Hand-over after the visit to a farm-supply co-operative. It sells to contractors and smallholders whose terraces and wet fields a tractor can't reach. They want a folding multirotor drone for spraying crops, carried on the bed of a small pickup and flown by two people. The co-operative's dealers do the repairs, and boxes that came back damaged ate last year's margin.

- Volume: 10,000 a year. Works cost: under €2,600 with one battery.
- Payload: 8 litres (8 kg). Mass with battery and empty tank: 16.8 kg.
- Power: the dealers' 51.8 V chargers stay. One charge gives 9 minutes at 3 kW.
- Spray: the customer's 110-degree flat-fan tips in bayonet caps, 0.45 L/min each at 4 bar. A full load is out in under five minutes.
- Spread, it fits a 2.2 m square mat. It stands no taller than 600 mm, so that it can be filled from the ground. Stowed with its propellers on, it fits 1,400 x 850 x 650 mm.
- Refilling, changing the battery and folding are done by hand without tools. It must know when it isn't properly unfolded.
- It takes a 3 g landing with a full load, and a 50 N sideways knock on a nozzle.
- It works up to 40 °C in pesticide mist and dust, and is hosed down daily.
- It holds its height over the crop by itself and shows the pilot the view ahead and behind.
- A dealer changes a propeller blade or a nozzle with ordinary keys.

The maker casts light metal and moulds plastics. It has no composites shop, and final assembly is by hand on benches, so nothing may need skilled fitting.

---

**What the weight asks of the rotors**

The brief allows 16.8 kg plus 8 kg of liquid. My parts add up to more: about 18.3 kg with the battery, and 0.6 kg of wire and hose. I therefore size everything for 26.9 kg. Four rotors then carry 26.9 x 9.81 / 4 = 66 N each in hover.

Six rotors would survive a dead motor. On the 2.2 m mat, with 150 mm between discs, they could be only about 650 mm across: 2.0 m² in all. Four of 838 mm give 2.2 m² with two motors, two controllers and two folds fewer. The cost aim settles it for four, but a lost motor then brings the drone down. That hazard stays open: will the buyer take it with these limits, or must a parachute be added? The flight controller is to keep it within 5 m of the crop, at no more than 5 m/s and inside a fence marked round a field cleared of people, and to stop all rotors once it leans 60 degrees. A fall from 5 m takes a second and carries it 5 m onward, so in flight nobody may stand within 10 m of the fence. These limits aren't in the model yet and are to be tested before release.

With a propeller efficiency of 0.75, a rotor takes about 620 W at 2,200 rpm, which is 2.7 N·m. I buy frameless outrunner parts, 100 x 10 mm and 84 rpm per volt, rated 2.8 N·m and 5 N·m at peak. Hover is thus almost at the rating, and peak thrust is about 120 N. Direct drive needs no reducer. The shaft runs in two 6001 bearings.

**A frame with the tank hung inside it**

A tank on top of a deck would break the 600 mm limit. I hang it between two side beams by its shoulders, with its belly reaching down to 230 mm above the floor. The belly and shoulders hold about 8.8 litres inside the walls, enough for 8. The tilted filler cap is the highest point, at about 541 mm.

Weight and fit alone wouldn't keep the tank there: a gust or a bounce on landing could lift it out. Two nylon arms on posts therefore turn by hand over its rear shoulder, and a rubber washer keeps each where it is put. A pull of 88 N, as much as the full tank weighs, bends each arm with 44 N x 50 mm = 2.2 N·m, or 38 MPa. The tank's middle lies 55 mm ahead of the arms. Its outlet plug and its seat, 180 mm apart in height, keep the front from tipping up with 88 x 55 / 180 = 27 N.

The side beams are extruded channels, 64 mm high and 464 mm long. Two closed extruded boxes join them, because a closed section resists twist far better than an open one. Each hinge root is screwed through the side beam into the end of a box by four M5 screws. The rotor stands 406 mm outside that face, so peak thrust bends the joint with 49 N·m and pulls the worst screw with about 550 N. The arm's sweep also twists the joint with 38 N·m, about 450 N across each screw. Bought carbon plates would be lighter, but sawn 6063 and castings suit the cost aim and this maker.

**Folds that carry wires**

Pivots on one side are 360 mm apart and the arms are 483 mm long, so arms folding in one plane would collide. I lean all four fold axes 10 degrees forward. The front arms then stow backward and upward, the rear arms forward and downward. The rear arms fold first.

One long pivot bolt would block the cables. Two short shoulder bolts, 12 mm thick, leave nearly 15 mm between their tips. Peak thrust puts 120 N x 0.48 m = 58 N·m on the fold. The bushes are 47 mm apart, so each carries 1.2 kN, or 15 MPa on 12 x 7 mm.

Each rotor leans about 7 degrees toward the middle. At the front, this lean against the fold axis, together with the motor's reaction, tries to fold the arm with 18 N·m at peak. The lock lever hooks over a pin with a leverage of 27 mm, so it holds about 650 N. A sprung plunger keeps it shut. A set screw takes out the play. A Hall sensor on the arm faces a magnet in the lever and reads fully only with the arm home and the lever shut.

The arm is a bought carbon-epoxy tube, 32 x 29 mm, glued and riveted into its knuckle. At the socket's mouth the peak moment is 120 N x 0.4 m = 48 N·m, or 46 MPa. Aluminium of the same section would add 0.27 kg over four arms.

**Pods, propellers and heat**

The motor stands on a cast mount whose ribs lead the lift into a clamp on the tube. The controller sits beneath, and the cast lower cover is its heat sink, in the propeller's wash. A gasket, a tube seal and a vent membrane close the pod. The motor itself runs wet. The mount's flat roof closes the openings in its base from below, and the base's rim would hold water 11 mm deep, to within 1 mm of the windings. Slots under the stator's seat and through the rim therefore let it out at the level of the roof.

Blades are moulded in glass-filled nylon. Laid-up carbon would be lighter but has to be bought, and eight a drone would strain the cost. Each blade weighs about 83 g and pulls 1.65 kN at 3,100 rpm. On its 8 mm bolt, 6 mm thick, that is 34 MPa.

At this volume hinge roots, knuckles, levers and pod housings are die-cast in A380, with draft and machining only at fits, holes and threads. Brackets, stems and sockets are moulded in PA6-GF30, and covers in PC-ABS. The tank is blown in HDPE, and its spout is drilled to leave a round bore for the outlet grommet.

**Liquid and landing gear**

Four tips need 1.8 L/min. Two bought diaphragm pumps give 1.5 L/min each at up to 4.5 bar. The tank's self-closing plug drops into a manifold, where a pin opens it. Main hoses are 8 x 6 mm and arm hoses 6 x 4 mm, with a solenoid valve on each arm.

The skids are 20 mm tube with 1.5 mm walls. A 3 g landing puts 198 N on each leg. The foot is 68 mm out from the leg's top, so even without help from the braces the plain tube sees 13.5 N·m, or 36 MPa. Four braces form an X that carries the pumps above and the scanning radar below.

**Power and wiring**

Fourteen cells of 9.5 Ah give 492 Wh. A power board in the tail feeds the rear arms; a flight board in the nose feeds the front arms and the pumps. Each arm draws 15 A in hover on AWG12 behind a 40 A fuse. An AWG10 trunk below a side beam joins the boards. Both bays are sealed tubs under the frame, and the spray units plug in from below through sealed M8 sockets. Radars, cameras, satellite antennas and compass are bought.

**Assembly and service**

The frame goes together first, then skids, pumps and radar. Each arm loom is drawn through its bare tube before the slit bungs and grommet go over it. Arms, pods, boards and hoses follow, then covers and propellers. The tank drops in, its latches are screwed on behind it, and the battery goes in last. The battery has snap latches that give way to a firm pull.

**Against the brief**

- 8 litres: met by the tank. Lifting them at 40 °C is to be tested, as hover takes 2.7 of the motors' 2.8 N·m with a full tank. That falls to 2.7 x 18.9 / 26.9 = 1.9 N·m as it empties, but the test must also show that climbs and gusts are brief enough for the 5 N·m peak. If the test shows more torque or heat than the windings bear, the motors need a longer stator, which adds mass.
- 16.8 kg: missed. I estimate 18.9 kg; metal pods and closed boxes are the price of stiffness and cost. Will the buyer take 18.9 kg, plus what larger cells and perhaps a longer stator add? If not, at least 2.1 kg must come out of frame, folds, pods and landing gear together, at a higher cost.
- 51.8 V: met, 14 x 3.7 V; the buyer must say whether the chargers fit the pack's plug. Nine minutes at 3 kW: to be tested. It takes 450 of 492 Wh, which leaves little for losses and ageing. Aged to 80%, the pack holds 394 Wh and falls short; to last, it needs larger cells, which add mass.
- Emptying: to be tested. It takes 8 / 1.8 = 4.4 minutes if the tips get their 4 bar.
- Mat: met, 1.96 m at the widest. Standing height: met, 541 mm.
- Stowed: met, about 1.28 x 0.72 x 0.58 m. The rear blades lie outward and make the width; the pods alone need about 0.61 m.
- Work by hand: met. The tank's two latches turn by hand too.
- Sensing an unlocked arm: fitted on all four; the take-off block is to be tested.
- 3 g landing: met in the tube on four feet, at 3 x 36 = 108 MPa beside its screw holes, where 6063-T6 yields at 170. One foot first has to be worked out; the nylon leg sockets and the tank's latches need a drop test.
- 50 N knock: met in the nozzle stem, at 38 MPa of the damp nylon's 100 or so; the bought nozzle's plastic thread is to be tested, and so is the arm's lock, on which such a knock can pull harder than peak thrust. Unless its collar helps, the thread sees 50 N x 38 mm = 1.9 N·m, or 41 MPa, above PP's 35, and needs a stronger material.
- Mist, hosing and 40 °C: to be tested, above all how well the motor bases drain, and the controller's temperature, as the motors have no torque to spare.
- Height holding and views: equipment fitted, to be tested.
- Blade and nozzle changes: met, with ordinary keys. The propeller first comes off by its two M5 screws, because the blade nuts sit in openings of the motor's bell. Blades have to be replaced in weighed pairs.
- 10,000 a year: the processes suit it; the line's rate is to be tested. Fitting without skill isn't shown: balancing bells and setting stop screws need jigs.
- Shipping damage: not shown. Packaging isn't in the model yet; it must be designed and drop-tested.
- €2,600: not costed, which must be done before release. Four rotors, one hinge root for all corners, moulded blades and sawn extrusions serve it.

**Open points**

The model below doesn't have these yet:
- Mass cut: release waits for the buyer's answer.
- Longer stator, if the lifting test calls for one: the model still has the present motors.
- Flight limits, and a parachute if the buyer wants one.
- Larger cells, so that an aged pack still gives nine minutes.
- Stronger nozzle thread, unless a test shows that the collar helps enough.
- Packaging, and jigs for balancing bells and setting stop screws.

design.py (build123d, millimetres) builds the pieces and their assembly, and ends with product, the parts list, where each made piece names the folder of its shop programs. Its other words: bodies: what moves as one, the first standing still; joins: how the copies of a body hold; joints: a tree, each at 0 in the pose drawn; stops: copies that meet at the end of a range; order: each copy with the way it comes from, and how far; show: about six seconds of the product at work; bends: pressed aside as the other moves; limbs: a latch, tab or flap that bends as part of its piece; carries: the load of its use; yearly: how many are made in a year; spec: the ratings, loads, sizes and flows of such a product; drives: what moves each axis; tools: tool points with their payload; balances: it walks, flies, swims or balances; harnesses: wires and cables with their ends, holds and runs, cut to length. Part 1 of 4:

FILE: design.py
"""Folding crop-spraying quadcopter with an 8 litre tank. The nose points to -y."""
import math
from functools import cache

from build123d import *


# ---- Frame
FRAME_Z = 360  # middle of the beams, above the floor
BEAM_X, BEAM_L, BEAM_H, BEAM_W = 152, 464, 64, 17  # outer face, length, height, width
BEAM_WEB, BEAM_FLANGE, BEAM_LAND, LAND_W = 2, 3, 6, 10  # the lands take the threads
BEAM_TOP, BEAM_BOTTOM = FRAME_Z + BEAM_H / 2, FRAME_Z - BEAM_H / 2
SCREW_X = BEAM_X - BEAM_W + LAND_W / 2  # line of the screws in the lands
CROSS_W, CROSS_TOP, CROSS_BOTTOM, CROSS_WALL = 44, 22, -25, 1.8
CROSS_L, LIP_W, LIP_T, LIP_Y = 2 * (BEAM_X - BEAM_WEB), 8, 4.5, 26
CABLE_HOLE, BUNDLE_D, LOOM_WAY_X, LOOM_WAY = 20, 9.5, 79, (58, 22, 8)
CLIP_X, CLIP_Z, CLIP_LEAN, CLIP_W, CLIP_FOOT, CLIP_SCREW = 62, 46.8, 17, 14, 5, 11  # jaws for the folded arms
DUCT_X, DUCT_L, DUCT_W, DUCT_WALL, DUCT_SCREW_Y, DUCT_TIE_Y = 129, 130, 14, 1.2, 52, 59

# ---- Arm folds
PIVOT_X, PIVOT_Y = 196, 180
FOLD_CANT, FOLD_RANGE = 10, 125  # all four axes lean forward
ARM_SWEEP, ARM_RISE, ARM_DROP = 41, 7, 6  # the tube's axis against the plane of its fold
ROOT_BACK, ROOT_FLANGE, ROOT_H, ROOT_GAP, SLOT_X = BEAM_X - PIVOT_X, 4.5, 53, 42, -14.5
ROOT_SCREWS = [(y, z) for y in (-17, 17) for z in (-13, 13)]
KNUCKLE_H, CABLE_WAY, SOCKET_D, SOCKET_FLOOR, SOCKET_END, RIVET_X = 39.8, 14, 39, 30, 84, 58
PIVOT_D, BUSH_D, PIVOT_SHOULDER, PIVOT_PILOT, BLADE_SHOULDER, BOLT_THREAD = 12, 14, 10, 2.5, 13.8, 10
# Shoulder bolts: the shoulder's diameter and length, thread, pitch, the head's diameter and height, key.
PIVOT_BOLT, BLADE_BOLT = (PIVOT_D - 0.06, PIVOT_SHOULDER, 8, 1.25, 18, 4.4, 5), (7.94, BLADE_SHOULDER, 6, 1, 13, 3.6, 4)
LEVER_Y, LEVER_L, LEVER_HUB_D, LEVER_RANGE, PIN_D = -39, 88, 14, 83, 5
LATCH_AT, CATCH_AT, LUG_IN, LUG_OUT, CATCH_TRAVEL = (34, 2), (50, 1), 7.5, 14, 4  # on the lever
BARB_TOP, BARB_RAMP, LOCK_MAGNET_AT, LOCK_SENSOR_X = 6.7, 30, (22.5, 6), 48
TUBE_D, TUBE_BORE, ARM_L = 32, 29, 483  # from the fold to the rotor's axis
SOCKET_BORE, EAR_FACE_D, BOLT_SOCKET = TUBE_D + 0.15, 32, 2.8  # the bore has room for the glue
THREAD_RELIEF = (8.1, PIVOT_PILOT + 1.5)  # diameter and depth of the room for the run-out of a pivot bolt's thread
STOP_X, STOP_Y, STOP_SCREW_L, PIN_SEAT = -13, -26, 12, PIN_D - 0.03
HOSE_D, MAIN_HOSE_D, HOSE_DROP, HOSE_CLIPS, HOSE_CLIP_W = 6, 8, 28, (150, 225), 6
BUNG_T, BUNG_LEAD_DROP = 6, 9.5

# ---- Motor pods, from the seam between mount and cover
POD_D, POD_TOP, POD_BOTTOM, POD_WALL, POD_COVER_WALL, POD_GAP = 120, 20, -33, 1.8, 1.6, 0.3
POD_LEAN, POD_ROLL = 4, {-1: 13, 1: -2}  # together they lean each rotor 7 degrees toward the middle
NECK_D, NECK_END, CLAMP_END, CLAMP_X, TUBE_END = 38.5, -96, -61, -75, -52
POD_SCREWS, POD_EAR = [(x, y) for x in (-89, -68) for y in (-23.5, 23.5)], 7
RIM_SCREW_R, RIM_TURNS, RIM_EAR, POD_GASKET = 55, range(45, 360, 90), 3, 1
SEAL_X, SEAL_D, SEAL_SQUEEZE, LEAD_DROP, THIN_LEAD_D, LEAD_D, COAX_D = (16, 24), 35.5, 0.35, 21, 2.4, 3.2, 1.8
MOTOR_SCREWS = [(25 * math.cos(math.radians(a)), 25 * math.sin(math.radians(a))) for a in range(45, 360, 90)]
ESC_HALF, ESC_Z, BOARD_T = [(35, 28), (20, 43), (-20, 43), (-43, 20)], -27.4, 1.6
ESC_SCREWS = [(x, y) for x in (-27, 27) for y in (-27, 27)]
SINK_AT, SINK_SIZE, PAD_T, PAD_GAP = (8, 0), (24, 46, 3), 1.5, 1.1  # the pad under the transistors
PAD_PEGS, PAD_PEG_D, PAD_PEG_H = [(-8.5, -19.5), (-8.5, 19.5)], 3, 0.7
BREATHER_D, POD_BREATHER, POD_GATE = 3, (-34, 0), (20, 1.6)
AERIAL_X, AERIAL_SEAT, AERIAL_END, STUD_D, STUD_L, STUD_SEAL_Z = 46, 6, -122, 5, 7, -24.5
PHASE_X, PHASE_WAY_X, PHASE_PITCH, PHASE_D, PHASE_SLOT, PHASE_PLUG_H = 37, 36.2, 5.6, 4.6, (8.6, 20, 4), 5
STEM_D, STEM_END, STEM_FLANGE, STEM_FLANGE_W, STEM_BARB_Z, BARB_L = 13, -138, 3, 30, -58, 24
STEM_SCREWS = [(x, y) for x in (-10, 10) for y in (-10, 10)]
STEM_BORE, BARB_BORE, TEE_BORE, HOSE_FOOT, FERRULE_L = 5.8, 2.4, 3.8, 2.6, 13
CORD, GLAND, GLAND_W = 1.5, 1.2, 2.1
VALVE_X, VALVE_DROP, STRAP_W, STRAP_SCREW_Y = ARM_L - 130, 30, 24, 24

# ---- Motors and propellers
STATOR_D, STATOR_BORE, STATOR_Z, STATOR_H, COIL_H, SLOTS, MAGNETS = 100, 60, 36, 10, 4, 36, 42
BASE_D, BASE_PLATE, HUB_D, HUB_BOTTOM, HUB_TOP = 104, 2.5, 35, 17, 49
BEARING_D, BEARING_W, BEARING_SPLIT, BEARING_Z, WAVE_H = 28, 8, 17.1, (21, 41), 1.4  # 6001
SHAFT_D, SHAFT_Z, BELL_SEAT, BELL_HUB_Z, SHAFT_HEAD, SHAFT_TOP = 12, 18, 14, 50.5, 17, 61.5
GROOVE_D, BELL_BORE = 11.5, BELL_SEAT - 0.03  # the bell is a press fit on the shaft
BEARING_SEATS = (BEARING_D - 0.02, BEARING_D + 0.02)  # the lower ring is pressed in, the upper slides on the wave washer
BELL_D, BELL_Z, BELL_TOP, BELL_WALL, RING_D, RING_H = 114, 33, 55, 2.2, 109, 14
PROP_D, PROP_PITCH, PROP_Z, BLADE_X, BLADE_RANGE, HUB_SCREW_Y = 838, 229, 59, 32, 116, 14
CLAMP_T, WASHER_T, ROOT_T, ROOT_W = 3, 1, 6, 28
SPACER_T = ROOT_T + 2 * WASHER_T
# Blade sections: from the pivot, chord, thickness, thickness of the edges, camber, share of the full pitch.
BLADE_ROWS = [(18, ROOT_W, ROOT_T, ROOT_T, 0, 0), (30, 30, 5.8, 4.6, 0.2, 0.1), (45, 38, 5.4, 2.6, 0.8, 0.38), (62, 50, 5, 1.4, 1.6, 0.7),
              (82, 62, 4.6, 1, 2.4, 0.93), (105, 70, 4.4, 1, 3, 1), (135, 72, 4.2, 1, 3.2, 1), (170, 69, 4, 1, 3, 1), (210, 63, 3.7, 1, 2.7, 1),
              (250, 56, 3.4, 1, 2.3, 1), (290, 48, 3, 1, 1.9, 1), (325, 41, 2.6, 1, 1.6, 1), (352, 34, 2.3, 1, 1.2, 1), (372, 26, 2, 1, 0.8, 1),
              (PROP_D / 2 - BLADE_X, 14, 1.5, 1, 0.3, 1)]
PROP_HEADINGS = (-30, 70, 8, -12)  # of the four propellers, from +x

# ---- Landing gear and radar
LEG_D, BRACE_D, LEG_WALL, BRACE_WALL, SKID_BEND = 20, 16, 1.5, 1, 40
LEG_TOP, SKID_CORNER = Vector(142, 182, BEAM_BOTTOM), Vector(205, 258, 18)
LEG_SEAT, LEG_SOCKET_L, LEG_FLANGE, LEG_SCREW_Y, LEG_PIN, LEG_FLAT = 9, 56, 5, 24, 36, 13.55
GUSSET_T, GUSSET_H, LIMITER_D, LIMITER_FLANGE, LIMITER_T = 2.8, 30, 6, 11, 1
FOOT_D, FOOT_L, FOOT_Y = 36, 38, 207
BRACE_Z, BRACE_START, TEE_L, TEE_SEAT, TEE_REACH, TEE_PIN, TEE_BOSS = 166, 16, 44, 17, 46, 34, 14
RADAR_D, RADAR_BOTTOM, RADAR_TOP, BRACKET_D, TRAY_TOP, WALL = 76, 54, 155, 102, 178, 2.2
RADAR_SCREWS = [(x, y) for x in (-41, 41) for y in (-16, 16)]
SCANNER_SCREWS, SCANNER_H, RADOME_EAR, RADOME_WALL, BRACE_PEG = [(-24, 0), (24, 0)], 22, 2.5, 2, 34

# ---- Tank and spray gear
TANK_Y, TANK_DEPTH, TANK_WALL, TANK_BOTTOM, TANK_LEDGE, TANK_TOP, TANK_X = -50, 168, 2.5, 230, 398, 464, 120
HANDLE_D, HANDLE_PATH = 26, [(-22, 450), (-22, 506), (90, 506), (106, 445)]
FILLER_AT, FILLER_LEAN, FILLER_D, FILLER_L, FILLER_PITCH = (-85, 445), 20, 82, 82, 5
THREAD_FOOT, THREAD_START, THREAD_SPAN, CAP_LUGS, CAP_LUG_SPAN, CAP_LUG_DROP = -13, 20, 648, (368, 488, 608), 40, 1.82
CAP_D, CAP_BORE, CAP_H, CAP_WALL, GASKET_T, GASKET_BORE = 98, 86.6, 26, 2.5, 2, 72
SEAT_SCREW_Y, OUTLET_HOLE, OUTLET_D, VENT_D = 82, 22, 16, 4.5
POST_Y, POST_H, POST_STUD, TANK_LATCH_T, TANK_LATCH_LIFT, TANK_LATCH_TURN, TANK_LATCH_OPEN = 55, 70, 8, 12, 1.1, 35, 145
SPOUT_D, SPOUT_Z, OUTLET_GRIP, OUTLET_TIP, O_RING_Z, POPPET_SEAT, POPPET_LIFT = 26.5, TANK_BOTTOM - 7, 13, -16.5, -12, 2, 4  # from the end of the spout
PUMP_Z, PUMP_X, PUMP_HEAD, PUMP_END, PORT_X, PORT_D = 200, 22, 42, 126, 43, 10
PUMP_SCREWS, METER_SCREWS, METER_Y, FOOT_T = [(84, -25), (84, 25)], [(-6, 37), (6, 37)], -8, 3
HOSE_Y, HOSE_SCREW_Y, TEE_DROP, TEE_ARM = 141, 130, 22, 20

# ---- Covers, boards and battery
COVER_PLAN = [(138, -264), (172, -240), (172, -196), (154, -140)]  # the right half
COVER_BOTTOM, COVER_TOP, COVER_WALL, COVER_SCREW_Y = 329, 416, 2, (160, 220)
WINDOW_W, WINDOW_H, WINDOW_Z = 66, 24, 389
BAY_Y, BAY_W, BAY_L, NOSE_FLOOR, TAIL_FLOOR, BAY_EAR, BAY_EAR_Y, BAY_EAR_X = 208, 252, 96, 254, 268, 3, 224, 60
FOAM_T, FOAM_GAP, ROOF_T, ROOF_BREATHER = 2, 1.4, 1.2, (100, -22)  # the foam gaskets free and squeezed
ROOF_Z = FRAME_Z + CROSS_BOTTOM - ROOF_T
BAY_RIM = ROOF_Z - FOAM_GAP
TRUNK_X, TRUNK_Z, TRUNK_NOTCH, PAIR_D, SIGNAL_D = 100, 314, 9, 10.8, 5.8
ENTRY_Y, ENTRY_SIZE = -22, (150, 16, 7)  # the slot in each roof, which the plugs pass
NOSE_ENTRIES = {"satellite 1": (-66, COAX_D), "compass": (-40, LEAD_D), "camera": (20, LEAD_D), "radar": (48, LEAD_D), "satellite 2": (66, COAX_D)}  # place and bore
TAIL_ENTRIES = {"battery 1": (-50, PAIR_D), "camera": (20, LEAD_D), "battery 2": (50, PAIR_D), "data": (67, THIN_LEAD_D)}
BOARD_L, BOARD_W, BOARD_LIFT = 204, 72, 11
BOARD_SCREWS = [(x, y) for x in (-96, 96) for y in (-30, 30)] + [(x, 12) for x in (-46, 46)]
LID_AT, LID_L, LID_W, LID_H, LID_SCREW_X, LID_GASKET = (0, -4), 64, 38, 10, 35, 1
MODULE_AT, MODULE_SIZE, INERTIAL_AT, INERTIAL_SIZE = (-62, -24), (30, 20, 4), (16, 0), (16, 16, 6)
DECK_Z, PLATE_T, PLATE_SCREW_X, CAMERA_Y, CAMERA_SCREW_X = FRAME_Z + CROSS_TOP, 1.5, 49, 66, 18
GNSS_X, GNSS_SCREW_X, COMPASS_Y, COMPASS_SIZE = 96, 25, 45.5, (30, 12, 7)
PACK_Y, PACK_W, PACK_DEPTH, PACK_HEAD_W, PACK_NOSE_W, PACK_NOSE_END = 88, 168, 88, 196, 88, 110
PACK_BOTTOM, PACK_STEP, PACK_RIM, PACK_TOP, PACK_BOARD_Z = 258, 405, 432, 448, 424
PACK_SCREWS = [(x, y) for x in (-90, 90) for y in (-31, 31)]
PACK_BOARD_SCREWS, BUTTON_AT, LID_FLANGE, PACK_BREATHER = [(-32, 62), (32, 62), (-88, 0), (88, 0)], (0, 62), 3, (0, -26)
PLUG_SIZE, PLUG_FLANGE, PLUG_SCREWS = (60, 20, 2), (80, 27, 6), [(x, y) for x in (-35.5, 35.5) for y in (-6, 6)]
SHEET_T, SHEET_GAP = 1, 0.8  # the rubber gaskets free and squeezed
GUIDE_W, GUIDE_SCREW_Y, GUIDE_FOOT, BLADE_PITCH = 30, 9, 4, 9

# ---- Electrics: the middles of the sockets on their boards
PACK_VOLTS, ARM_AMPS, PHASE_AMPS = 51.8, 15, 19  # hovering with a full tank
ESC_FEED_X, ESC_PHASE_X, BULLET_D, BULLET_H, BULLET_PITCH = -29, 24, 3.5, 6, 7.2
ESC_SOCKETS = {"bus": (-33, 16), "valve": (-33, -17), "lamp": (12, 38.2), "lock": (-38, 0)}
ARM_FEED, ARM_BUS, CAMERA_SOCKET, DECK_SOCKET, COMPASS_SOCKET = (73, 27), (57, 27), (-20, -30), (74, -28), (-85, -24)
TRUNK_FEED, TRUNK_BUS, PACK_FEED = (88, -8), (88, -8), (17, -2.5)
SPRAY_SOCKETS = {"Pump left": -40, "Radar drive": -20, "Level sensor": 0, "Flow meter": 20, "Pump right": 40}  # under the flight board
BUS_NETS = ["GND", "CANH", "CANL"]
TRUNK_NETS = [*BUS_NETS, "VIDEO1", "GND", "UPLINK", "DOWNLINK", "THROTTLE3", "THROTTLE4", "LAMPS"]
# M8 sockets to IEC 61076-2-104, in the order of their pins; each kind of unit has its own number of pins
SPRAY_NETS = {"Pump left": ["VPUMP2", "PUMP2", "GND", "TACHO2"], "Radar drive": ["+12VR", "GND", "CANH", "CANL", "GND"], "Level sensor": ["+5V", "GND", "LEVEL"],
              "Flow meter": ["+5V", "FLOW1", "GND", "FLOW2", "GND", "GND"], "Pump right": ["VPUMP1", "PUMP1", "GND", "TACHO1"]}

# ---- Places
FRONT, SIDE, FLIP = Plane.XZ.location, Plane.YZ.location, Rot(X=180)
CORNERS = [(-1, -1), (1, -1), (1, 1), (-1, 1)]  # arms 1 to 4; rotors 1 and 3 turn anticlockwise
HINGES = [Pos(sx * PIVOT_X, sy * PIVOT_Y, FRAME_Z) * Rot(X=FOLD_CANT + 90 * (1 + sy)) * Rot(Y=90 * (1 - sx)) for sx, sy in CORNERS]
UPRIGHT = [FLIP if sx == sy else Location() for sx, sy in CORNERS]  # two of the hinges lie on their backs
SWEEP = Rot(Z=-ARM_SWEEP)
RISE = {sx: Pos(0, 0, -sx * ARM_DROP) * Rot(Y=-sx * ARM_RISE) for sx in (-1, 1)}
LEVER = Pos(0, LEVER_Y) * SWEEP
KNUCKLES = [hinge * SWEEP * RISE[sx] for hinge, (sx, sy) in zip(HINGES, CORNERS)]
ARMS = [knuckle * up * Rot(X=sx * sy * POD_ROLL[sy]) for knuckle, up, (sx, sy) in zip(KNUCKLES, UPRIGHT, CORNERS)]
IN_POD = Pos(CLAMP_X, 0) * Rot(Y=POD_LEAN)  # the tube's axis at the middle of the clamp
PODS = [arm * Pos(ARM_L + CLAMP_X, 0) * IN_POD.inverse() for arm in ARMS]
ROTOR_TURNS = [heading - math.degrees(math.atan2(pod.x_axis.direction.Y, pod.x_axis.direction.X)) for pod, heading in zip(PODS, PROP_HEADINGS)]
ROTORS = [pod * Rot(Z=turn) for pod, turn in zip(PODS, ROTOR_TURNS)]
BLADES = [[rotor * Rot(Z=turn) * Pos(BLADE_X, 0, PROP_Z + CLAMP_T + SPACER_T / 2) for turn in (0, 180)] for rotor in ROTORS]
CATCH_SIDES = [up * FLIP if sy > 0 else up for up, (sx, sy) in zip(UPRIGHT, CORNERS)]  # the rear knobs hang down, away from the propellers
CATCHES = [hinge * LEVER * Pos(*CATCH_AT) * side * Pos(0, 0, LUG_OUT - 0.4) for hinge, side in zip(HINGES, CATCH_SIDES)]
LOCK_SENSOR = Pos(LOCK_SENSOR_X, 0) * FRONT * Pos(0, 0, SOCKET_D / 2)  # on a knuckle
RIM_SCREWS = [(RIM_SCREW_R * math.cos(math.radians(a)), RIM_SCREW_R * math.sin(math.radians(a))) for a in RIM_TURNS]
VALVES = [arm * Pos(VALVE_X, 0) for arm in ARMS]
ENDS = [Location(), Rot(Z=180)]  # nose and tail, or right and left
ARM_CLIPS = [Pos(sx * BEAM_X, 0, FRAME_Z) * Rot(X=CLIP_LEAN) * Rot(Y=90 * (1 - sx)) for sx in (1, -1)]
LEG_WAY = (SKID_CORNER - LEG_TOP).normalized()
TEE_AT = LEG_TOP + LEG_WAY * ((BRACE_Z - LEG_TOP.Z) / LEG_WAY.Z)
TEE_R = math.hypot(TEE_AT.X, TEE_AT.Y)
SPOKES = [Vector(sx * TEE_AT.X, sy * TEE_AT.Y, 0) / TEE_R for sx, sy in CORNERS]
BRACES = [Plane((0, 0, BRACE_Z), spoke, (0, 0, 1)).location for spoke in SPOKES]
LEG_UPS = [Vector(-sx * LEG_WAY.X, -sy * LEG_WAY.Y, -LEG_WAY.Z) for sx, sy in CORNERS]
LEGS = [Plane((sx * LEG_TOP.X, sy * LEG_TOP.Y, LEG_TOP.Z), up * spoke.dot(up) - spoke, up).location for (sx, sy), up, spoke in zip(CORNERS, LEG_UPS, SPOKES)]
TEES = [leg * Pos(0, 0, -(TEE_AT - LEG_TOP).length) for leg in LEGS]
BRANCH = Rot(Y=LEG_WAY.get_angle(SPOKES[2]))  # the brace's axis in its tee
BRACE_ROLL = -math.degrees(math.asin(LEGS[2].y_axis.direction.Z))  # brings its cross hole in line with the tee's
TANK = Pos(0, TANK_Y, 0)
TANK_LATCHES = [Pos(sx * SCREW_X, POST_Y, BEAM_TOP + POST_H) * Rot(Z=-90 - sx * TANK_LATCH_TURN) for sx in (1, -1)]  # on top of their posts
FILLER = Pos(FILLER_AT[0], 0, FILLER_AT[1]) * Rot(Y=-FILLER_LEAN)
MOUTH = TANK * FILLER * Pos(0, 0, FILLER_L)
PUMPS, METER = Pos(0, TANK_Y, PUMP_Z), Pos(0, METER_Y, PUMP_Z)
HOSE_TEES = [end * Pos(-SCREW_X, -HOSE_Y, BEAM_BOTTOM - TEE_DROP) for end in ENDS]
BAYS = [end * Pos(0, -BAY_Y, 0) for end in ENDS]
BOARDS = [bay * Pos(0, 0, floor + BOARD_LIFT) for bay, floor in zip(BAYS, (NOSE_FLOOR, TAIL_FLOOR))]
DECKS = [end * Pos(0, -PIVOT_Y, DECK_Z) for end in ENDS]
PACK = Pos(0, PACK_Y, 0)
STEM_BARB = Pos(0, 0, STEM_BARB_Z) * Rot(Y=-90)
COVER_DRAFT = 2
PANE = Pos(0, COVER_PLAN[0][1], COVER_BOTTOM) * Rot(X=-COVER_DRAFT) * Pos(0, 0, WINDOW_Z - COVER_BOTTOM) * FRONT

CUT, KEEP, ASIDE = Mode.SUBTRACT, Mode.INTERSECT, Mode.PRIVATE
TAP_DRILL = {3: 2.5, 4: 3.3, 5: 4.2, 6: 5, 8: 6.8, 10: 8.5}


# ======== Sketches and features that the pieces share

def spot(place, x=0, y=0, z=0):
    """A point of a placed piece."""
    return (place * Pos(x, y, z)).position


def way(place, x=0, y=0, z=0):
    """A direction of a placed piece."""
    return (spot(place, x, y, z) - spot(place)).normalized()


def disc(d, *places):
    with BuildSketch(mode=ASIDE) as sketch:
        with Locations(*places or [(0, 0)]):
            Circle(d / 2)
    return sketch.sketch


def oblong(length, width, r=0, *places):
    with BuildSketch(mode=ASIDE) as sketch:
        with Locations(*places or [(0, 0)]):
            RectangleRounded(length, width, r) if r else Rectangle(length, width)
    return sketch.sketch


def outline(corners, inset=0):
    """A polygon of corners (x, y) or (x, y, radius), drawn in by inset."""
    points = [c[:2] for c in corners]
    clockwise = sum(a[0] * b[1] - a[1] * b[0] for a, b in zip(points, points[1:] + points[:1])) < 0
    with BuildSketch(mode=ASIDE) as sketch:
        Polygon(*(points[::-1] if clockwise else points), align=None)
        for x, y, r in (c for c in corners if len(c) > 2):
            fillet(sketch.vertices().sort_by_distance((x, y, 0))[0], r)
        if inset:
            offset(amount=-inset, kind=Kind.INTERSECTION)
    return sketch.sketch


def pad(sketch, z0, z1, draft=0, blend=0, on=Location(), within=None, mode=Mode.ADD):
    """Extrudes a sketch from z0 to z1, narrowing by the draft; blend rounds the far edges."""
    height, solids = abs(z1 - z0), []
    for face in sketch.faces():
        if draft:
            top = Pos(0, 0, height) * face.outer_wire().offset_2d(-height * math.tan(math.radians(draft)), Kind.INTERSECTION)
            prism = Solid.make_loft([face.outer_wire(), top], ruled=True)
        else:
            prism = extrude(face, height, dir=(0, 0, 1), mode=ASIDE).solid()
        solids.append(prism.fillet(blend, prism.edges().group_by(Axis.Z)[-1]) if blend else prism)
    solids = [on * Pos(0, 0, z0) * (s if z1 > z0 else s.mirror(Plane.XY)) for s in solids]
    add([piece for s in solids for piece in (s & within).solids()] if within else solids, mode=mode)


def pad_both(sketch, half, draft=0, blend=0, on=Location(), mode=Mode.ADD):
    """Extrudes a sketch to both sides of its plane, which is the parting."""
    with BuildPart(mode=ASIDE) as both:
        for side in (1, -1):
            pad(sketch, 0, side * half, draft, blend, on)
    add(both.part, mode=mode)


def turned(profile, on=Location(), mode=Mode.ADD):
    """Revolves a profile of (radius, z) corners about z."""
    add(on * revolve(FRONT * outline(profile), Axis.Z, mode=ASIDE), mode=mode)


def ring(bore, d, z0, z1, on=Location(), mode=Mode.ADD):
    turned([(bore / 2, z0), (d / 2, z0), (d / 2, z1), (bore / 2, z1)], on, mode)


def barb(hose, z0, z1, on):
    """The hose tail of a bought unit under its union nut, up to the place where the hose leaves."""
    r = hose / 2
    turned([(0, z0), (r + 0.8, z0), (r + 0.8, z1 - 9), (r + 1.6, z1 - 8.5), (r + 1.6, z1 - 2), (r + 0.2, z1), (0, z1)], on)


def hose_tail(hose, z0, z1, on):
    """A moulded tail with two barbs, and behind them a collar for the ferrule."""
    r, collar = hose / 2, z1 - FERRULE_L
    turned([(0, z0), (r + 0.8, z0), (r + 0.8, collar), (r, collar), (r, collar + 3), (r - 0.95, collar + 3), (r - 0.95, z1 - 7), (r - 0.7, z1 - 7),
            (r - 0.95, z1 - 3), (r - 0.7, z1 - 3), (r - 1, z1), (0, z1)], on)


def hole(place, d, depth, **words):
    """A drilled hole that enters at a place and runs down its z; tap, tap_depth and ream finish it."""
    return {"at": tuple(spot(place)), "along": tuple(way(place, z=-1)), "d": d, "depth": depth, **words}


def tapped(place, size, depth, thread=None):
    return hole(place, TAP_DRILL[size], depth, tap=size, tap_depth=thread or depth - 2)


def drill(holes):
    tools = []
    for h in holes:
        r, depth = h.get("ream", h["d"]) / 2, h["depth"]
        wide = h.get("tap", 2 * r) / 2
        step = [(wide, h["tap_depth"]), (r, h["tap_depth"])] if "tap" in h else []
        corners = [(0, -1), (wide, -1), *step, (r, depth), (0, depth + 0.3 * h["d"])]
        tools.append(Plane(h["at"], z_dir=h["along"]).location * revolve(FRONT * outline(corners), Axis.Z, mode=ASIDE))
    add(tools, mode=CUT)


def drilled(blank, holes):
    with BuildPart() as piece:
        add(blank)
        drill(holes)
    return piece.part


def bosses(places, z0, z1, screw, depth, within=None):
    """Bosses from a wall at z0 to their seat at z1, cored for thread-forming screws."""
    pad(disc(2 * screw + 0.4 + abs(z1 - z0) / 50, *places), z0, z1, 0.6, within=within)
    pad(disc(0.8 * screw + 0.1, *places), z1, z1 + math.copysign(depth, z0 - z1), 0.5, mode=CUT)


def mirrored(part, about):
    with BuildPart() as other:
        mirror(part, about)
    return other.part


# ======== Frame

def side_beam_section(sx):
    half = [(0, BEAM_H / 2), (-BEAM_W, BEAM_H / 2), (-BEAM_W, BEAM_H / 2 - BEAM_LAND), (LAND_W - BEAM_W, BEAM_H / 2 - BEAM_LAND),
            (LAND_W - BEAM_W + 2, BEAM_H / 2 - BEAM_FLANGE), (-BEAM_WEB, BEAM_H / 2 - BEAM_FLANGE)]
    return outline([(sx * x, z, 0.6) for x, z in half] + [(sx * x, -z, 0.6) for x, z in half[::-1]])


def side_beam_holes(sx):
    """The holes in the web, in the upper land and in the lower land."""
    local = Pos(-sx * BEAM_X, 0, -FRAME_Z)
    faces = [local * hinge * Pos(ROOT_BACK, 0) * SIDE for hinge, corner in zip(HINGES, CORNERS) if corner[0] == sx]
    web = [hole(face * Pos(*at), d, 4) for d, places in ((5.5, [*ROOT_SCREWS, (STOP_Y, 0)]), (CABLE_HOLE, [(0, 0)])) for face in faces for at in places]
    web += [hole(local * ARM_CLIPS[sx < 0] * SIDE * Pos(0, z), 5.4, 4) for z in (-CLIP_SCREW, CLIP_SCREW)]
    x = sx * (SCREW_X - BEAM_X)
    above = [(s * y, 3) for s in (-1, 1) for y in COVER_SCREW_Y] + [(TANK_Y + s * SEAT_SCREW_Y, 3) for s in (-1, 1)] + [(PACK_Y + s * GUIDE_SCREW_Y, 4) for s in (-1, 1)] + [(POST_Y, 6)]
    below = [(s * y, size) for s in (-1, 1) for y, size in ((BAY_EAR_Y, 3), (LEG_TOP.Y + LEG_SCREW_Y, 4), (LEG_TOP.Y - LEG_SCREW_Y, 4), (HOSE_SCREW_Y, 4), (DUCT_SCREW_Y, 3))]
    return (web, [tapped(Pos(x, y, BEAM_H / 2), size, 10) for y, size in sorted(above)],
            [tapped(Pos(x, y, -BEAM_H / 2) * FLIP, size, 10) for y, size in sorted(below)])


def side_beam(sx):
    with BuildPart() as beam:
        pad(side_beam_section(sx), -BEAM_L / 2, BEAM_L / 2, on=FRONT)
        for holes in side_beam_holes(sx):
            drill(holes)
    return beam.part


def make_side_beam_right():
    return side_beam(1)


def make_side_beam_left():
    return side_beam(-1)


CROSS_PORTS = [tuple(spot(Rot(Z=FOLD_CANT), y, z))[:2] for y, z in ROOT_SCREWS]
CROSSBEAM_HOLES = ([tapped(Pos(s * CROSS_L / 2, y, z) * Rot(Y=90 * s), 5, 18, 14) for s in (-1, 1) for y, z in CROSS_PORTS]
                   + [tapped(Pos(s * x, 0, CROSS_TOP), 3, 9) for s in (-1, 1) for x in (PLATE_SCREW_X, GNSS_X - GNSS_SCREW_X, GNSS_X + GNSS_SCREW_X)]
                   + [tapped(Pos(s * BAY_EAR_X, t * LIP_Y, CROSS_BOTTOM) * FLIP, 3, 8) for s in (-1, 1) for t in (-1, 1)])


def crossbeam_section():
    """A closed box, which makes the frame stiff in twist, with two lips, a land on top and four screw ports."""
    out, inner = CROSS_W / 2, CROSS_W / 2 - CROSS_WALL
    outside = [(out, CROSS_TOP, 2.5), (out, CROSS_BOTTOM + LIP_T, 0.6), (out + LIP_W, CROSS_BOTTOM + LIP_T, 0.6), (out + LIP_W, CROSS_BOTTOM, 0.6)]
    inside = [(inner, CROSS_BOTTOM + CROSS_WALL, 1), (inner, CROSS_TOP - CROSS_WALL, 0.6), (5, CROSS_TOP - CROSS_WALL, 0.6), (3.5, CROSS_TOP - 5, 0.6)]
    with BuildSketch(mode=ASIDE) as section:
        for half, mode in ((outside, Mode.ADD), (inside, CUT)):
            add(outline(half + [(-y, z, r) for y, z, r in half[::-1]]), mode=mode)
        add(disc(9.4, *CROSS_PORTS))
        for y, z in CROSS_PORTS:
            if abs(y) < inner - 4:
                add(oblong(6.5, 6.5, 1, (y + math.copysign(2.5, y), z + math.copysign(2, z))))
        add(disc(TAP_DRILL[5], *CROSS_PORTS), mode=CUT)
    return section.sketch


def make_crossbeam():
    with BuildPart() as beam:
        pad(crossbeam_section(), -CROSS_L / 2, CROSS_L / 2, on=SIDE)
        pad(oblong(*LOOM_WAY, (-LOOM_WAY_X, 0), (LOOM_WAY_X, 0)), CROSS_BOTTOM, CROSS_BOTTOM + CROSS_WALL, mode=CUT)
        drill(CROSSBEAM_HOLES)
    return beam.part


def make_arm_clip():
    """Two jaws of 74 Shore D with their horns, on one foot: the upper holds the folded front arm with about 30 N, the lower the rear arm."""
    with BuildSketch() as jaw:
        add(disc(TUBE_D + 11, (CLIP_X, CLIP_Z)))
        add(outline([(2, 20), (2, 26), (CLIP_X - 18, CLIP_Z + 8), (CLIP_X - 18, CLIP_Z + 2)]))
        add(outline([(2, 17), (2, 22), (CLIP_X - 5, CLIP_Z - 16), (CLIP_X - 5, CLIP_Z - 21)]))
        add(outline([(CLIP_X - 20, CLIP_Z + 4), (CLIP_X - 30, CLIP_Z + 36, 14), (CLIP_X - 6, CLIP_Z + 70, 20), (CLIP_X + 14, CLIP_Z + 72, 2), (CLIP_X + 14, CLIP_Z + 65, 2),
                     (CLIP_X - 2, CLIP_Z + 63, 14), (CLIP_X - 22, CLIP_Z + 35, 8), (CLIP_X - 13, CLIP_Z + 8)]))
        add(disc(TUBE_D + 0.4, (CLIP_X, CLIP_Z)), mode=CUT)
        add(outline([(CLIP_X, CLIP_Z - 11), (CLIP_X + 26, CLIP_Z - 19), (CLIP_X + 26, CLIP_Z + 19), (CLIP_X, CLIP_Z + 11)]), mode=CUT)
        mirror(about=Plane.XZ)
        add(oblong(CLIP_FOOT, 58, 1, (CLIP_FOOT / 2, 0)))
    with BuildPart() as clip:
        pad(jaw.sketch, -CLIP_W / 2, CLIP_W / 2, on=FRONT)
        pad(disc(4.2, (0, -CLIP_SCREW), (0, CLIP_SCREW)), 0, CLIP_FOOT, on=SIDE, mode=CUT)
    return clip.part


DUCT_HOLES = [hole(Pos(SCREW_X - DUCT_X, s * DUCT_SCREW_Y), 3.4, 3) for s in (-1, 1)] + [hole(Pos(1, s * DUCT_TIE_Y, -DUCT_W - 1) * FLIP, 5, 4) for s in (-1, 1)]


def cable_duct_section():
    out, inner, deep = DUCT_W / 2, DUCT_W / 2 - DUCT_WALL, DUCT_W + 1
    return outline([(-out, 0), (-out, -deep, 4), (out, -deep, 4), (out, -DUCT_WALL, 0.5), (out + 10, -DUCT_WALL), (out + 10, 0), (inner, 0, 2),
                    (inner, DUCT_WALL - deep, 2.5), (-inner, DUCT_WALL - deep, 2.5), (-inner, 0)])


@cache
def make_cable_duct():
    with BuildPart() as duct:
        pad(cable_duct_section(), -DUCT_L / 2, DUCT_L / 2, on=FRONT)
        drill(DUCT_HOLES)
    return duct.part


@cache
def make_tank_seat():
    """A rubber saddle on the side beam: it bears the tank's ledge and reaches round its corners."""
    with BuildPart() as seat:
        pad(outline([(104, -88, 3), (BEAM_X - 2, -88, 5), (BEAM_X - 2, 88, 5), (104, 88, 3)]), 0, TANK_LEDGE - BEAM_TOP)
        pad(oblong(2 * TANK_X + 0.6, TANK_DEPTH + 0.6, 31), 0, 10, mode=CUT)
        pad(disc(3.4, (SCREW_X, -SEAT_SCREW_Y), (SCREW_X, SEAT_SCREW_Y)), 0, 10, mode=CUT)
        pad(disc(7, (SCREW_X, -SEAT_SCREW_Y), (SCREW_X, SEAT_SCREW_Y)), BAY_EAR, 10, mode=CUT)
    return seat.part


GUIDE_HOLES = [hole(Pos(SCREW_X, s * GUIDE_SCREW_Y, GUIDE_FOOT), 4.5, 6) for s in (-1, 1)]
LATCH_X, LATCH_Z = PACK_HEAD_W / 2 + 0.4, PACK_RIM + LID_FLANGE + 0.2 - BEAM_TOP


def battery_guide_moulding():
    """A bracket that runs between the ribs of the battery and bears its step; the springy arm snaps over the lid's flange, and its ramp lets go at a firm pull."""
    face, seat = PACK_W / 2 + 0.3, PACK_STEP - BEAM_TOP
    with BuildPart() as guide:
        pad_both(outline([(BEAM_X - 3, 0), (BEAM_X - 3, GUIDE_FOOT), (LATCH_X + 3, GUIDE_FOOT, 1.5), (LATCH_X + 2.4, LATCH_Z + 6), (LATCH_X + 7, LATCH_Z + 15), (LATCH_X + 4.6, LATCH_Z + 16),
                          (LATCH_X - 2, LATCH_Z + 3.2), (LATCH_X - 2, LATCH_Z + 2.3), (LATCH_X, LATCH_Z - 0.5), (LATCH_X, GUIDE_FOOT, 1.5), (face + 4, GUIDE_FOOT, 1.5), (face + 4, seat), (face + 1, seat), (face, seat - 3),
                          (face, -46), (face + 4, -46), (BEAM_X - BEAM_W - 0.3, -6), (BEAM_X - BEAM_W - 0.3, 0)]), GUIDE_W / 2, 0.5, on=FRONT)
        for side in (1, -1):
            pad(outline([(face + 3, 0.5, 2), (face + 3, -43, 2), (BEAM_X - BEAM_W - 3.5, -4.5, 2), (BEAM_X - BEAM_W - 3.5, 0.5, 2)]), side * GUIDE_W / 2, 0, 0.5, on=FRONT, mode=CUT)
    return guide.part


def make_battery_guide():
    return drilled(battery_guide_moulding(), GUIDE_HOLES)


# ======== Arm folds

ROOT_HOLES = [hole(Pos(0, 0, ROOT_H / 2), BUSH_D - 0.25, ROOT_H + 2, ream=BUSH_D), *(hole(Pos(0, LEVER_Y) * side * Pos(0, 0, ROOT_H / 2), 4.8, 9, ream=PIN_SEAT) for side in UPRIGHT[:2])]
ROOT_FLANGE_HOLES = [*(hole(Pos(ROOT_BACK, y, z) * Rot(Y=-90), 5.5, 6) for y, z in ROOT_SCREWS), tapped(Pos(SLOT_X, STOP_Y) * Rot(Y=90), 6, SLOT_X - ROOT_BACK + 1, 15)]


def hinge_root_casting():
    with BuildPart() as root:
        pad(outline([(ROOT_BACK, 26), (ROOT_BACK + 7, 25.8, 4), (12, 8, 11), (9, -47, 8), (ROOT_BACK, -48)]), -ROOT_H, ROOT_H)
        pad(oblong(120, ROOT_H), ROOT_BACK, 14, 1, on=SIDE, mode=KEEP)
        pad(oblong(70, ROOT_GAP - 0.8, 3, (STOP_Y + 36.5, 0)), 14, ROOT_BACK + ROOT_FLANGE, 1.3, 1, on=SIDE, mode=CUT)  # the cables' side of the stop wall
        pad(oblong(40, ROOT_GAP - 0.8, 3, (STOP_Y - 21.5, 0)), 14, ROOT_BACK + ROOT_FLANGE, 1.3, 1, on=SIDE, mode=CUT)  # the lever's side
        pad(oblong(30, ROOT_GAP - 0.8, 0, (STOP_Y, 0)), 14, SLOT_X + 0.5, 1.3, on=SIDE, mode=CUT)
        pad(disc(13, (STOP_Y, 0)), ROOT_BACK + 2, SLOT_X + 0.5, 1, on=SIDE)  # boss for the stop screw
        pad(disc(4.7, (STOP_Y, 0)), SLOT_X + 0.5, ROOT_BACK + ROOT_FLANGE, 1, on=SIDE, mode=CUT)
        pad(disc(CABLE_HOLE + 0.5), ROOT_BACK + ROOT_FLANGE, ROOT_BACK, 3, on=SIDE, mode=CUT)
    return root.part


def make_hinge_root():
    """The fixed half of a fold. A key reaches its stop screw through the beam, to set the locked arm free of play."""
    with BuildPart() as root:
        add(hinge_root_casting())
        pad(oblong(120, ROOT_GAP), SLOT_X, 14, on=SIDE, mode=CUT)
        drill(ROOT_HOLES + ROOT_FLANGE_HOLES)
    return root.part


def knuckle_holes(sx):
    fold = RISE[sx].inverse()
    lever = fold * SWEEP.inverse() * LEVER
    return [hole(lever * Pos(*LATCH_AT, LUG_OUT), 4.8, 2 * LUG_OUT + 2, ream=PIN_SEAT),
            *(tapped(lever * Pos(*CATCH_AT) * side * Pos(0, 0, LUG_OUT), 6, 11) for side in UPRIGHT[:2]),
            *(hole(side * Pos(RIVET_X, 0, SOCKET_D / 2), 4.1, 6) for side in UPRIGHT[:2]), hole(LOCK_SENSOR, 4.1, 6)]


def knuckle_cable_way(sx):
    with BuildPart(mode=ASIDE) as room:
        half = [(x, CABLE_WAY / 2 + z, r) for x, z, r in ((-34, 6.7, 3), (-8, 6.7, 2), (-6, 1, 1.5), (6, 1, 1.5), (8, 6.7, 2), (25.5, 6.7, 3))]  # a rib under each thread
        pad(outline(half + [(x, -z, r) for x, z, r in half[::-1]]), -20, 15.5, 1.5, 1, on=RISE[sx].inverse() * FRONT)
        pad(oblong(26, CABLE_WAY + 13, 2), -20, -6.5, 1.5, 1, on=RISE[sx].inverse() * FRONT)
    return room.part


def knuckle_core_pins(sx):
    """For each ear, the tips of the two pins that core it out."""
    ears = [RISE[sx].inverse() * Pos(0, 0, s * (CABLE_WAY / 2 + 3)) for s in (-1, 1)]
    return [[Pos(spot(ear, x, y)) * side for x, y in ((0, 0), (1.5, -11))] for ear, side in zip(ears, UPRIGHT)]


def knuckle_casting(sx):
    fold = RISE[sx].inverse()
    with BuildPart(mode=ASIDE) as heel:
        pad(outline([(STOP_X + 1.8, -10.4), (STOP_X, -13), (STOP_X, STOP_Y - 2.4), (STOP_X + 4, STOP_Y - 3.4), (4, -27), (0, -20)]), -5, 5, on=fold * SWEEP.inverse())
        pad(oblong(80, 7), 15, 32, 1.5, on=fold * FRONT, mode=KEEP)
    with BuildPart() as knuckle:
        pad(outline([(-11, 0), (-10.6, 9, 7), (SOCKET_FLOOR - 0.5, 17, 2), (SOCKET_FLOOR, 0), (SOCKET_FLOOR - 0.5, -19, 2), (1, -19, 2), (-10.6, -6, 6)]), -25, 25, on=fold)
        pad_both(oblong(90, KNUCKLE_H + 1.2), 25, 1.2, on=fold * FRONT, mode=KEEP)
        turned([(0, SOCKET_FLOOR - 3), (SOCKET_D / 2 - 2, SOCKET_FLOOR - 3), (SOCKET_D / 2, SOCKET_FLOOR + 2), (SOCKET_D / 2, SOCKET_END + 1), (0, SOCKET_END + 1)], SIDE)
        add(heel.part)
        pad(oblong(29, LUG_OUT - LUG_IN, 2, *[(67, s * (LUG_IN + LUG_OUT) / 2) for s in (-1, 1)]), 0, 34.5, 1, on=fold * FRONT)  # lugs for the latch pin and the catch
        pad_both(oblong(2 * SOCKET_END + 1.4, 80), 40, 1, on=FRONT, mode=KEEP)
        add(knuckle_cable_way(sx), mode=CUT)
        for thread_pin, other in knuckle_core_pins(sx):
            pad(disc(5.4), 12.5, 0, 2, on=thread_pin, mode=CUT)
            pad(disc(6.8), 12.5, 0, 3, on=other, mode=CUT)
        pad(disc(TUBE_D - 0.6), SOCKET_END + 1, SOCKET_FLOOR + 0.4, 1.3, on=SIDE, mode=CUT)
        pad(disc(20), SOCKET_FLOOR + 1, 20, 3, on=SIDE * Pos(0, sx * 2), mode=CUT)
    return knuckle.part


def knuckle(sx):
    """The moving half of a fold, along its tube."""
    with BuildPart() as part:
        add(knuckle_casting(sx))
        ring(0, SOCKET_D + 1, SOCKET_END, SOCKET_END + 1, SIDE, CUT)
        ring(0, SOCKET_BORE, SOCKET_FLOOR, SOCKET_END, SIDE, CUT)
        turned([(0, SOCKET_END - TUBE_D / 2 - 0.6), (TUBE_D / 2 + 0.6, SOCKET_END), (0, SOCKET_END)], SIDE, CUT)
        for side in UPRIGHT[:2]:
            ear = RISE[sx].inverse() * side * Pos(0, 0, KNUCKLE_H / 2)
            ring(0, EAR_FACE_D, 0, 2, ear, CUT)
            ring(0, PIVOT_D, -PIVOT_PILOT, 0, ear, CUT)  # takes the bolt's shoulder, and with it the side load
            drill([tapped(ear, 8, 17)])
            drill([hole(ear, *THREAD_RELIEF)])
        drill(knuckle_holes(sx))
    return part.part


def make_knuckle_right():
    return knuckle(1)


def make_knuckle_left():
    return knuckle(-1)


MAGNET = Pos(*LOCK_MAGNET_AT) * Rot(X=-90) * Pos(0, 0, -2)
LEVER_HOLES = [*(hole(side * Pos(0, 0, ROOT_GAP / 2), PIN_D + 0.1, ROOT_GAP / 2 + 1) for side in UPRIGHT[:2]), hole(Pos(*CATCH_AT, LUG_IN), 3.8, 2 * LUG_IN + 1)]


def lock_lever_casting():
    """The far flank of its notch is a ramp that draws the latch pin, and with it the arm, against the stop screw.
    As it shuts, a barb lifts the plunger of the catch and lets it drop into the hole."""
    x, y = LATCH_AT
    crest, toe = 2.6, 7.8
    low = BARB_TOP - (toe - crest) * math.tan(math.radians(BARB_RAMP))
    with BuildPart(mode=ASIDE) as catch_barb:
        pad_both(oblong(9, toe + 4.5, 2.5, (0, toe / 2 - 2.25)), BARB_TOP, 1)
        pad(outline([(-6, BARB_TOP), (crest, BARB_TOP), (toe, low), (toe, -low), (crest, -BARB_TOP), (-6, -BARB_TOP)]), -6, 6, on=SIDE, mode=KEEP)
    notch = [(x + 3.3, 8, 1), (x + PIN_D / 2, y), (x + PIN_D / 2, y - PIN_D / 2, 2), (x - 2.7, y - PIN_D / 2, 2), (x - 4.5, 6, 1)]
    with BuildPart() as lever:
        pad_both(outline([(0, 6), (0, -6), (18, -8), (LEVER_L - 20, -8), (LEVER_L - 4, -3), (60, 8, 4), (x + 8, 7), (x + 8, -4), (x - 8, -4), (x - 8, 5)]), 2.2, 1)
        pad_both(outline([(x - 17, 6, 2), (x - 17, -8), (x + 14, -8), (x + 14, 8, 3), *notch]), 5, 1)  # the hook
        pad_both(outline([(14, -6.4), (18, -9.4), (LEVER_L - 20, -9.4, 12), (LEVER_L, -3.4, 1), (LEVER_L - 1, -0.6, 1), (LEVER_L - 20.4, -6.4, 9)]), 11, 1)  # the grip
        pad_both(disc(LEVER_HUB_D), ROOT_GAP / 2 - 0.3, 1)
        add(Pos(*CATCH_AT) * catch_barb.part)
        for side in (1, -1):
            pad(disc(PIN_D - 0.2), side * ROOT_GAP / 2, 0, 1, mode=CUT)
            pad(disc(3.4, CATCH_AT), side * LUG_IN, 0, 1.5, mode=CUT)
        ring(0, 5.1, 0, 4, MAGNET, CUT)
    return lever.part


def make_lock_lever():
    return drilled(lock_lever_casting(), LEVER_HOLES)


def shoulder_bolt_profile(d, shoulder, thread_d, pitch, head_d, head_h, key):
    tip, r = -shoulder - BOLT_THREAD, thread_d / 2
    return [(0, tip), (r - 0.5, tip), (r, tip + 0.5), (r, -shoulder), (d / 2 - 0.2, -shoulder), (d / 2, 0.2 - shoulder), (d / 2, 0),
            (head_d / 2, 0), (head_d / 2, head_h - 0.8), (head_d / 2 - 0.8, head_h), (0, head_h)]


def shoulder_bolt(sizes):
    """The last pitch before the shoulder stays at the rolling diameter."""
    d, shoulder, thread_d, pitch, head_d, head_h, key = sizes
    with BuildPart() as bolt:
        turned(shoulder_bolt_profile(*sizes))
        ring(thread_d - 0.65 * pitch, d, -shoulder - pitch, -shoulder, mode=CUT)
        with BuildSketch(Plane.XY.offset(head_h)):
            RegularPolygon(key / 2, 6, major_radius=False)
        extrude(amount=-BOLT_SOCKET, mode=CUT)
    return bolt.part


def make_pivot_bolt():
    return shoulder_bolt(PIVOT_BOLT)


def make_blade_bolt():
    return shoulder_bolt(BLADE_BOLT)


@cache
def make_cable_grommet():
    """A grommet through the beam's web and the root's flange, which grips the arm's cables. It is slit to go over them, and drawn shut"""
    r, grip = CABLE_HOLE / 2, BEAM_WEB + ROOT_FLANGE
    with BuildPart() as seal:
        turned([(BUNDLE_D / 2 + 1, -2), (r + 0.5, -2), (r + 1.5, 0), (r, 0), (r, grip), (r + 2, grip), (r + 2, grip + 1.5), (BUNDLE_D / 2 + 2, grip + 1.5), (BUNDLE_D / 2, grip - 2), (BUNDLE_D / 2, 0)])
    return seal.part


@cache
def make_catch_body():
    with BuildPart() as body:
        ring(3.05, 6, -5.4, 0)
        with BuildSketch():
            RegularPolygon(4, 6, major_radius=False)
            Circle(3.05 / 2, mode=CUT)
        extrude(amount=5)
    return body.part


@cache
def make_catch_plunger():
    with BuildPart() as plunger:
        turned([(0, -9.4), (1.5, -9.4, 0.8), (1.5, 5), (4.5, 5), (4, 10), (6.5, 12), (6.5, 15, 1.5), (0, 15)])
    return plunger.part


@cache
def make_lock_sensor():
    """It rides on the arm and faces the magnet in the lever's hook across 1.5, so it reads full only with the arm home and the lever shut."""
    with BuildPart() as sensor:
        turned([(0, -3), (2, -3), (2, 0), (3.5, 0), (3.5, 2.4, 0.5), (0, 2.4)])
    return sensor.part


def arm_tube(roll):
    """Drilled for two rivets, for the lock sensor's wires, and for the peg of the motor mount on a right or a left arm."""
    with BuildPart() as tube:
        ring(TUBE_BORE, TUBE_D, SOCKET_FLOOR, ARM_L + TUBE_END, SIDE)
        ring(0, 4.1, -TUBE_D, TUBE_D, Pos(RIVET_X, 0), CUT)
        ring(0, 5, -SOCKET_D / 2, 0, LOCK_SENSOR, CUT)
        for turn in (-roll, 180 + roll):
            ring(0, 5, 0, TUBE_D, Pos(ARM_L + CLAMP_X, 0) * Rot(X=turn), CUT)
    return tube.part


def make_front_arm_tube():
    return arm_tube(POD_ROLL[-1])


def make_rear_arm_tube():
    return arm_tube(POD_ROLL[1])


@cache
def make_tube_bung():
    """It is slit to go over the loom before both are drawn into the tube, and drawn shut"""
    with BuildPart() as bung:
        ring(BUNDLE_D, TUBE_BORE + 0.8, 0, BUNG_T)
    return bung.part


@cache
def make_pod_bung():
    """The outer bung has a second bore, for the lock sensor's lead."""
    with BuildPart() as bung:
        add(make_tube_bung())
        pad(disc(THIN_LEAD_D, (0, -BUNG_LEAD_DROP)), 0, BUNG_T, mode=CUT)
    return bung.part


@cache
def make_hose_clip():
    """Holds the hose far enough from the tube for the jaw of the arm clip to pass between them."""
    with BuildPart() as clip:
        with BuildSketch(Plane.XY.offset(-HOSE_CLIP_W / 2)):
            add([disc(TUBE_D + 4), disc(HOSE_D + 4, (0, -HOSE_DROP)), oblong(3, HOSE_DROP, 0, (0, -HOSE_DROP / 2))])
            add([disc(TUBE_D - 0.8), disc(HOSE_D, (0, -HOSE_DROP))], mode=CUT)
        extrude(amount=HOSE_CLIP_W)
    return clip.part


# ======== Motor pods

@cache
def pod_shell(side, inset):
    """The drum of the mount (side 1) or of its lower cover (-1)."""
    top, draft, blend = (POD_TOP, 8, 5) if side > 0 else (POD_BOTTOM, 10, 16)
    with BuildPart(mode=ASIDE) as shell:
        pad(disc(POD_D - 2 * inset), side * POD_GAP, top - side * inset, draft, blend - inset)
    return shell.part


def gate_land(side):
    """A flat on the rim, at which the casting's gate is trimmed"""
    pad(oblong(2, POD_GATE[0], 0, (POD_D / 2 - 1, 0)), side * POD_GAP, side * (POD_GAP + POD_GATE[1]))


def clamp_half(side, end, ear):
    """A half sleeve round the tube, with four ears for the clamp screws."""
    with BuildPart(mode=ASIDE) as half:
        ring(0, NECK_D, -30, 30, IN_POD * SIDE)
        pad(oblong(end - NECK_END, 2 * NECK_D, 0, ((end + NECK_END) / 2, 0)), side * POD_GAP, side * NECK_D, 1.5, mode=KEEP)
        pad(oblong(9, 14, 4, *[(x, y - math.copysign(2.5, y)) for x, y in POD_SCREWS]), side * POD_GAP, side * (POD_GAP + ear), 1.5)
    return half.part


def pod_seal_outline(inset):
    """A ring round the tube, with a lobe below for the valve's lead."""
    with BuildSketch(mode=ASIDE) as sketch:
        add([disc(SEAL_D - 2 * inset), outline([(-9, -10), (-3.4, -LEAD_DROP - 3.6, 3), (3.4, -LEAD_DROP - 3.6, 3), (9, -10)], inset)])
    return sketch.sketch


def pod_seal_seat():
    with BuildPart(mode=ASIDE) as room:
        pad(pod_seal_outline(SEAL_SQUEEZE), SEAL_X[0] - 3, SEAL_X[1] + 3, on=IN_POD * SIDE)
    return room.part


MOUNT_HOLES = ([tapped(Pos(x, y, POD_GAP) * FLIP, 4, 14) for x, y in POD_SCREWS] + [tapped(Pos(x, y, POD_GAP) * FLIP, 3, 10) for x, y in RIM_SCREWS]
               + [tapped(Pos(x, y, ESC_Z + BOARD_T) * FLIP, 3, 10) for x, y in ESC_SCREWS] + [tapped(Pos(AERIAL_X, 0, AERIAL_SEAT) * FLIP, STUD_D, STUD_L + 3.5)])

def motor_mount_casting():
    """A closed roof under the motor. Two deep ribs lead the lift from the motor screws into the upper half of the clamp."""
    under, inside = POD_TOP - POD_WALL, pod_shell(1, POD_WALL / 2)
    with BuildPart() as mount:
        add([pod_shell(1, 0), clamp_half(1, TUBE_END, 9)])
        pad(oblong(40, 50, 3, (CLAMP_X + 5, 0)), POD_GAP, POD_GAP + 3, 2)
        gate_land(1)
        add(pod_shell(1, POD_WALL), mode=CUT)
        pad(oblong(12, SEAL_D + 4, 0, (TUBE_END - 6.5, 0)), under + 1, POD_GAP, 1.5, within=inside)  # seat of the seal
        for side in (1, -1):
            with BuildPart(mode=ASIDE) as rib:
                pad(oblong(38, 3.2, 0, (-41.5, side * (SEAL_D / 2 + 1))), under + 1, POD_GAP, 1.5, within=inside)
                pad(outline([(-60, 0), (TUBE_END, 0), (-22, POD_TOP - 4), (-22, POD_TOP), (-60, POD_TOP)]), -30, 30, on=FRONT, mode=KEEP)
            add(rib.part)
        for turn in RIM_TURNS:
            pad(oblong(27, 2.2, 0, (43.5, 0)), under + 1, under - 6, 2, on=Rot(Z=turn), within=inside)
            pad(oblong(14, 8.4, 4, (RIM_SCREW_R + 2, 0)), under + 1, POD_GAP, 1.5, on=Rot(Z=turn), within=inside)
        pad(disc(13, *MOTOR_SCREWS), under + 1, POD_TOP - 4, 3)
        pad(disc(HUB_D + 4.4), under + 1, HUB_BOTTOM - 0.6 - POD_WALL, 3)
        pad(disc(7.6, *ESC_SCREWS), under + 1, ESC_Z + BOARD_T, 1)
        pad(disc(10.6, (AERIAL_X, 0)), under + 1, AERIAL_SEAT, 1.5)
        pad(oblong(PHASE_SLOT[0] + 3.6, PHASE_SLOT[1] + 3.6, 5.8, (PHASE_WAY_X, 0)), under + 1, POD_TOP - PHASE_PLUG_H, 3)
        pad(disc(5, *MOTOR_SCREWS), POD_TOP, POD_TOP - 4, 3, mode=CUT)
        pad(disc(HUB_D + 0.6), POD_TOP, HUB_BOTTOM - 0.6, 3, mode=CUT)
        pad(oblong(*PHASE_SLOT, (PHASE_WAY_X, 0)), POD_TOP, POD_TOP - PHASE_PLUG_H, 5, mode=CUT)
        ring(0, TUBE_D, -30, 30, IN_POD * SIDE, CUT)
        ring(0, SEAL_D - 2 * SEAL_SQUEEZE, SEAL_X[0] - 0.5, SEAL_X[1] + 1, IN_POD * SIDE, CUT)
        pad(disc(4.9, (spot(IN_POD, z=(TUBE_D + TUBE_BORE) / 4).X, 0)), TUBE_D / 2 + 1, TUBE_BORE / 2 - 0.5, 2)  # the peg that clocks the pod on its tube
    return mount.part


def make_motor_mount():
    return drilled(motor_mount_casting(), MOUNT_HOLES)


def make_pod_clamp():
    """The lower half of the clamp on the tube; it stays on while the cover is off."""
    with BuildPart() as cap:
        add(clamp_half(-1, CLAMP_END, POD_EAR))
        ring(0, TUBE_D, -30, 30, IN_POD * SIDE, CUT)
        pad(disc(5.1, *POD_SCREWS), -POD_GAP, -POD_GAP - POD_EAR, 3, mode=CUT)
    return cap.part


POD_FINS = [(x, 0) for x in (-27, -20, 20, 27)]
POD_COVER_HOLES = ([tapped(Pos(x, y, POD_BOTTOM - 2) * FLIP, 3, 10) for x, y in STEM_SCREWS] + [hole(Pos(x, y, POD_GAP), 3.4, RIM_EAR + 2) for x, y in RIM_SCREWS]
                   + [hole(Pos(AERIAL_X, 0, STUD_SEAL_Z + 3.5), 9.8, 15, ream=PORT_D), hole(Pos(*POD_BREATHER, POD_BOTTOM) * FLIP, BREATHER_D, 3)])


def pod_cover_casting():
    """It is the controller's heat sink: a land inside takes the heat from under the transistors, and its outside lies in the propeller's wash."""
    floor, inside = POD_BOTTOM + POD_COVER_WALL, pod_shell(-1, POD_COVER_WALL / 2)
    with BuildPart() as cover:
        add(pod_shell(-1, 0))
        gate_land(-1)
        add(pod_shell(-1, POD_COVER_WALL), mode=CUT)
        pad(oblong(12, SEAL_D + 6, 0, (TUBE_END - 6.5, 0)), POD_BOTTOM, -POD_GAP, 1.5, within=inside)  # seat of the seal
        pad(oblong(*SINK_SIZE, SINK_AT), floor - 0.5, ESC_Z - PAD_GAP, 3)
        pad(disc(PAD_PEG_D, *PAD_PEGS), 0, PAD_PEG_H, 5, on=Pos(*SINK_AT, ESC_Z - PAD_GAP))
        pad(disc(7, *STEM_SCREWS[:2]), floor - 0.5, ESC_Z - PAD_GAP - 1, 3)
        pad(disc(7.4, *STEM_SCREWS), POD_BOTTOM + 1, POD_BOTTOM - 2, 3)
        pad(oblong(2.2, 48, 1, *POD_FINS), POD_BOTTOM + 1, POD_BOTTOM - 2, 3)
        pad(disc(14.4, (AERIAL_X, 0)), POD_BOTTOM, STUD_SEAL_Z + 3.5, 2, within=inside)
        pad(disc(9.4, (AERIAL_X, 0)), POD_BOTTOM, STUD_SEAL_Z + 3.5, 2.5, mode=CUT)
        for turn in RIM_TURNS:  # a recess for each screw
            pad(oblong(18, 12.4, 6, (RIM_SCREW_R + 2.8, 0)), POD_BOTTOM, -POD_GAP, 1.5, on=Rot(Z=turn), within=inside)
            pad(oblong(18, 8.6, 4.2, (RIM_SCREW_R + 4.7, 0)), POD_BOTTOM, -POD_GAP - RIM_EAR, 1.5, on=Rot(Z=turn), mode=CUT)
        pad(disc(6.2, *RIM_SCREWS), -POD_GAP, POD_GAP, 5)  # stops that set the gasket's squeeze
        add(pod_seal_seat(), mode=CUT)
    return cover.part


def make_pod_cover():
    return drilled(pod_cover_casting(), POD_COVER_HOLES)
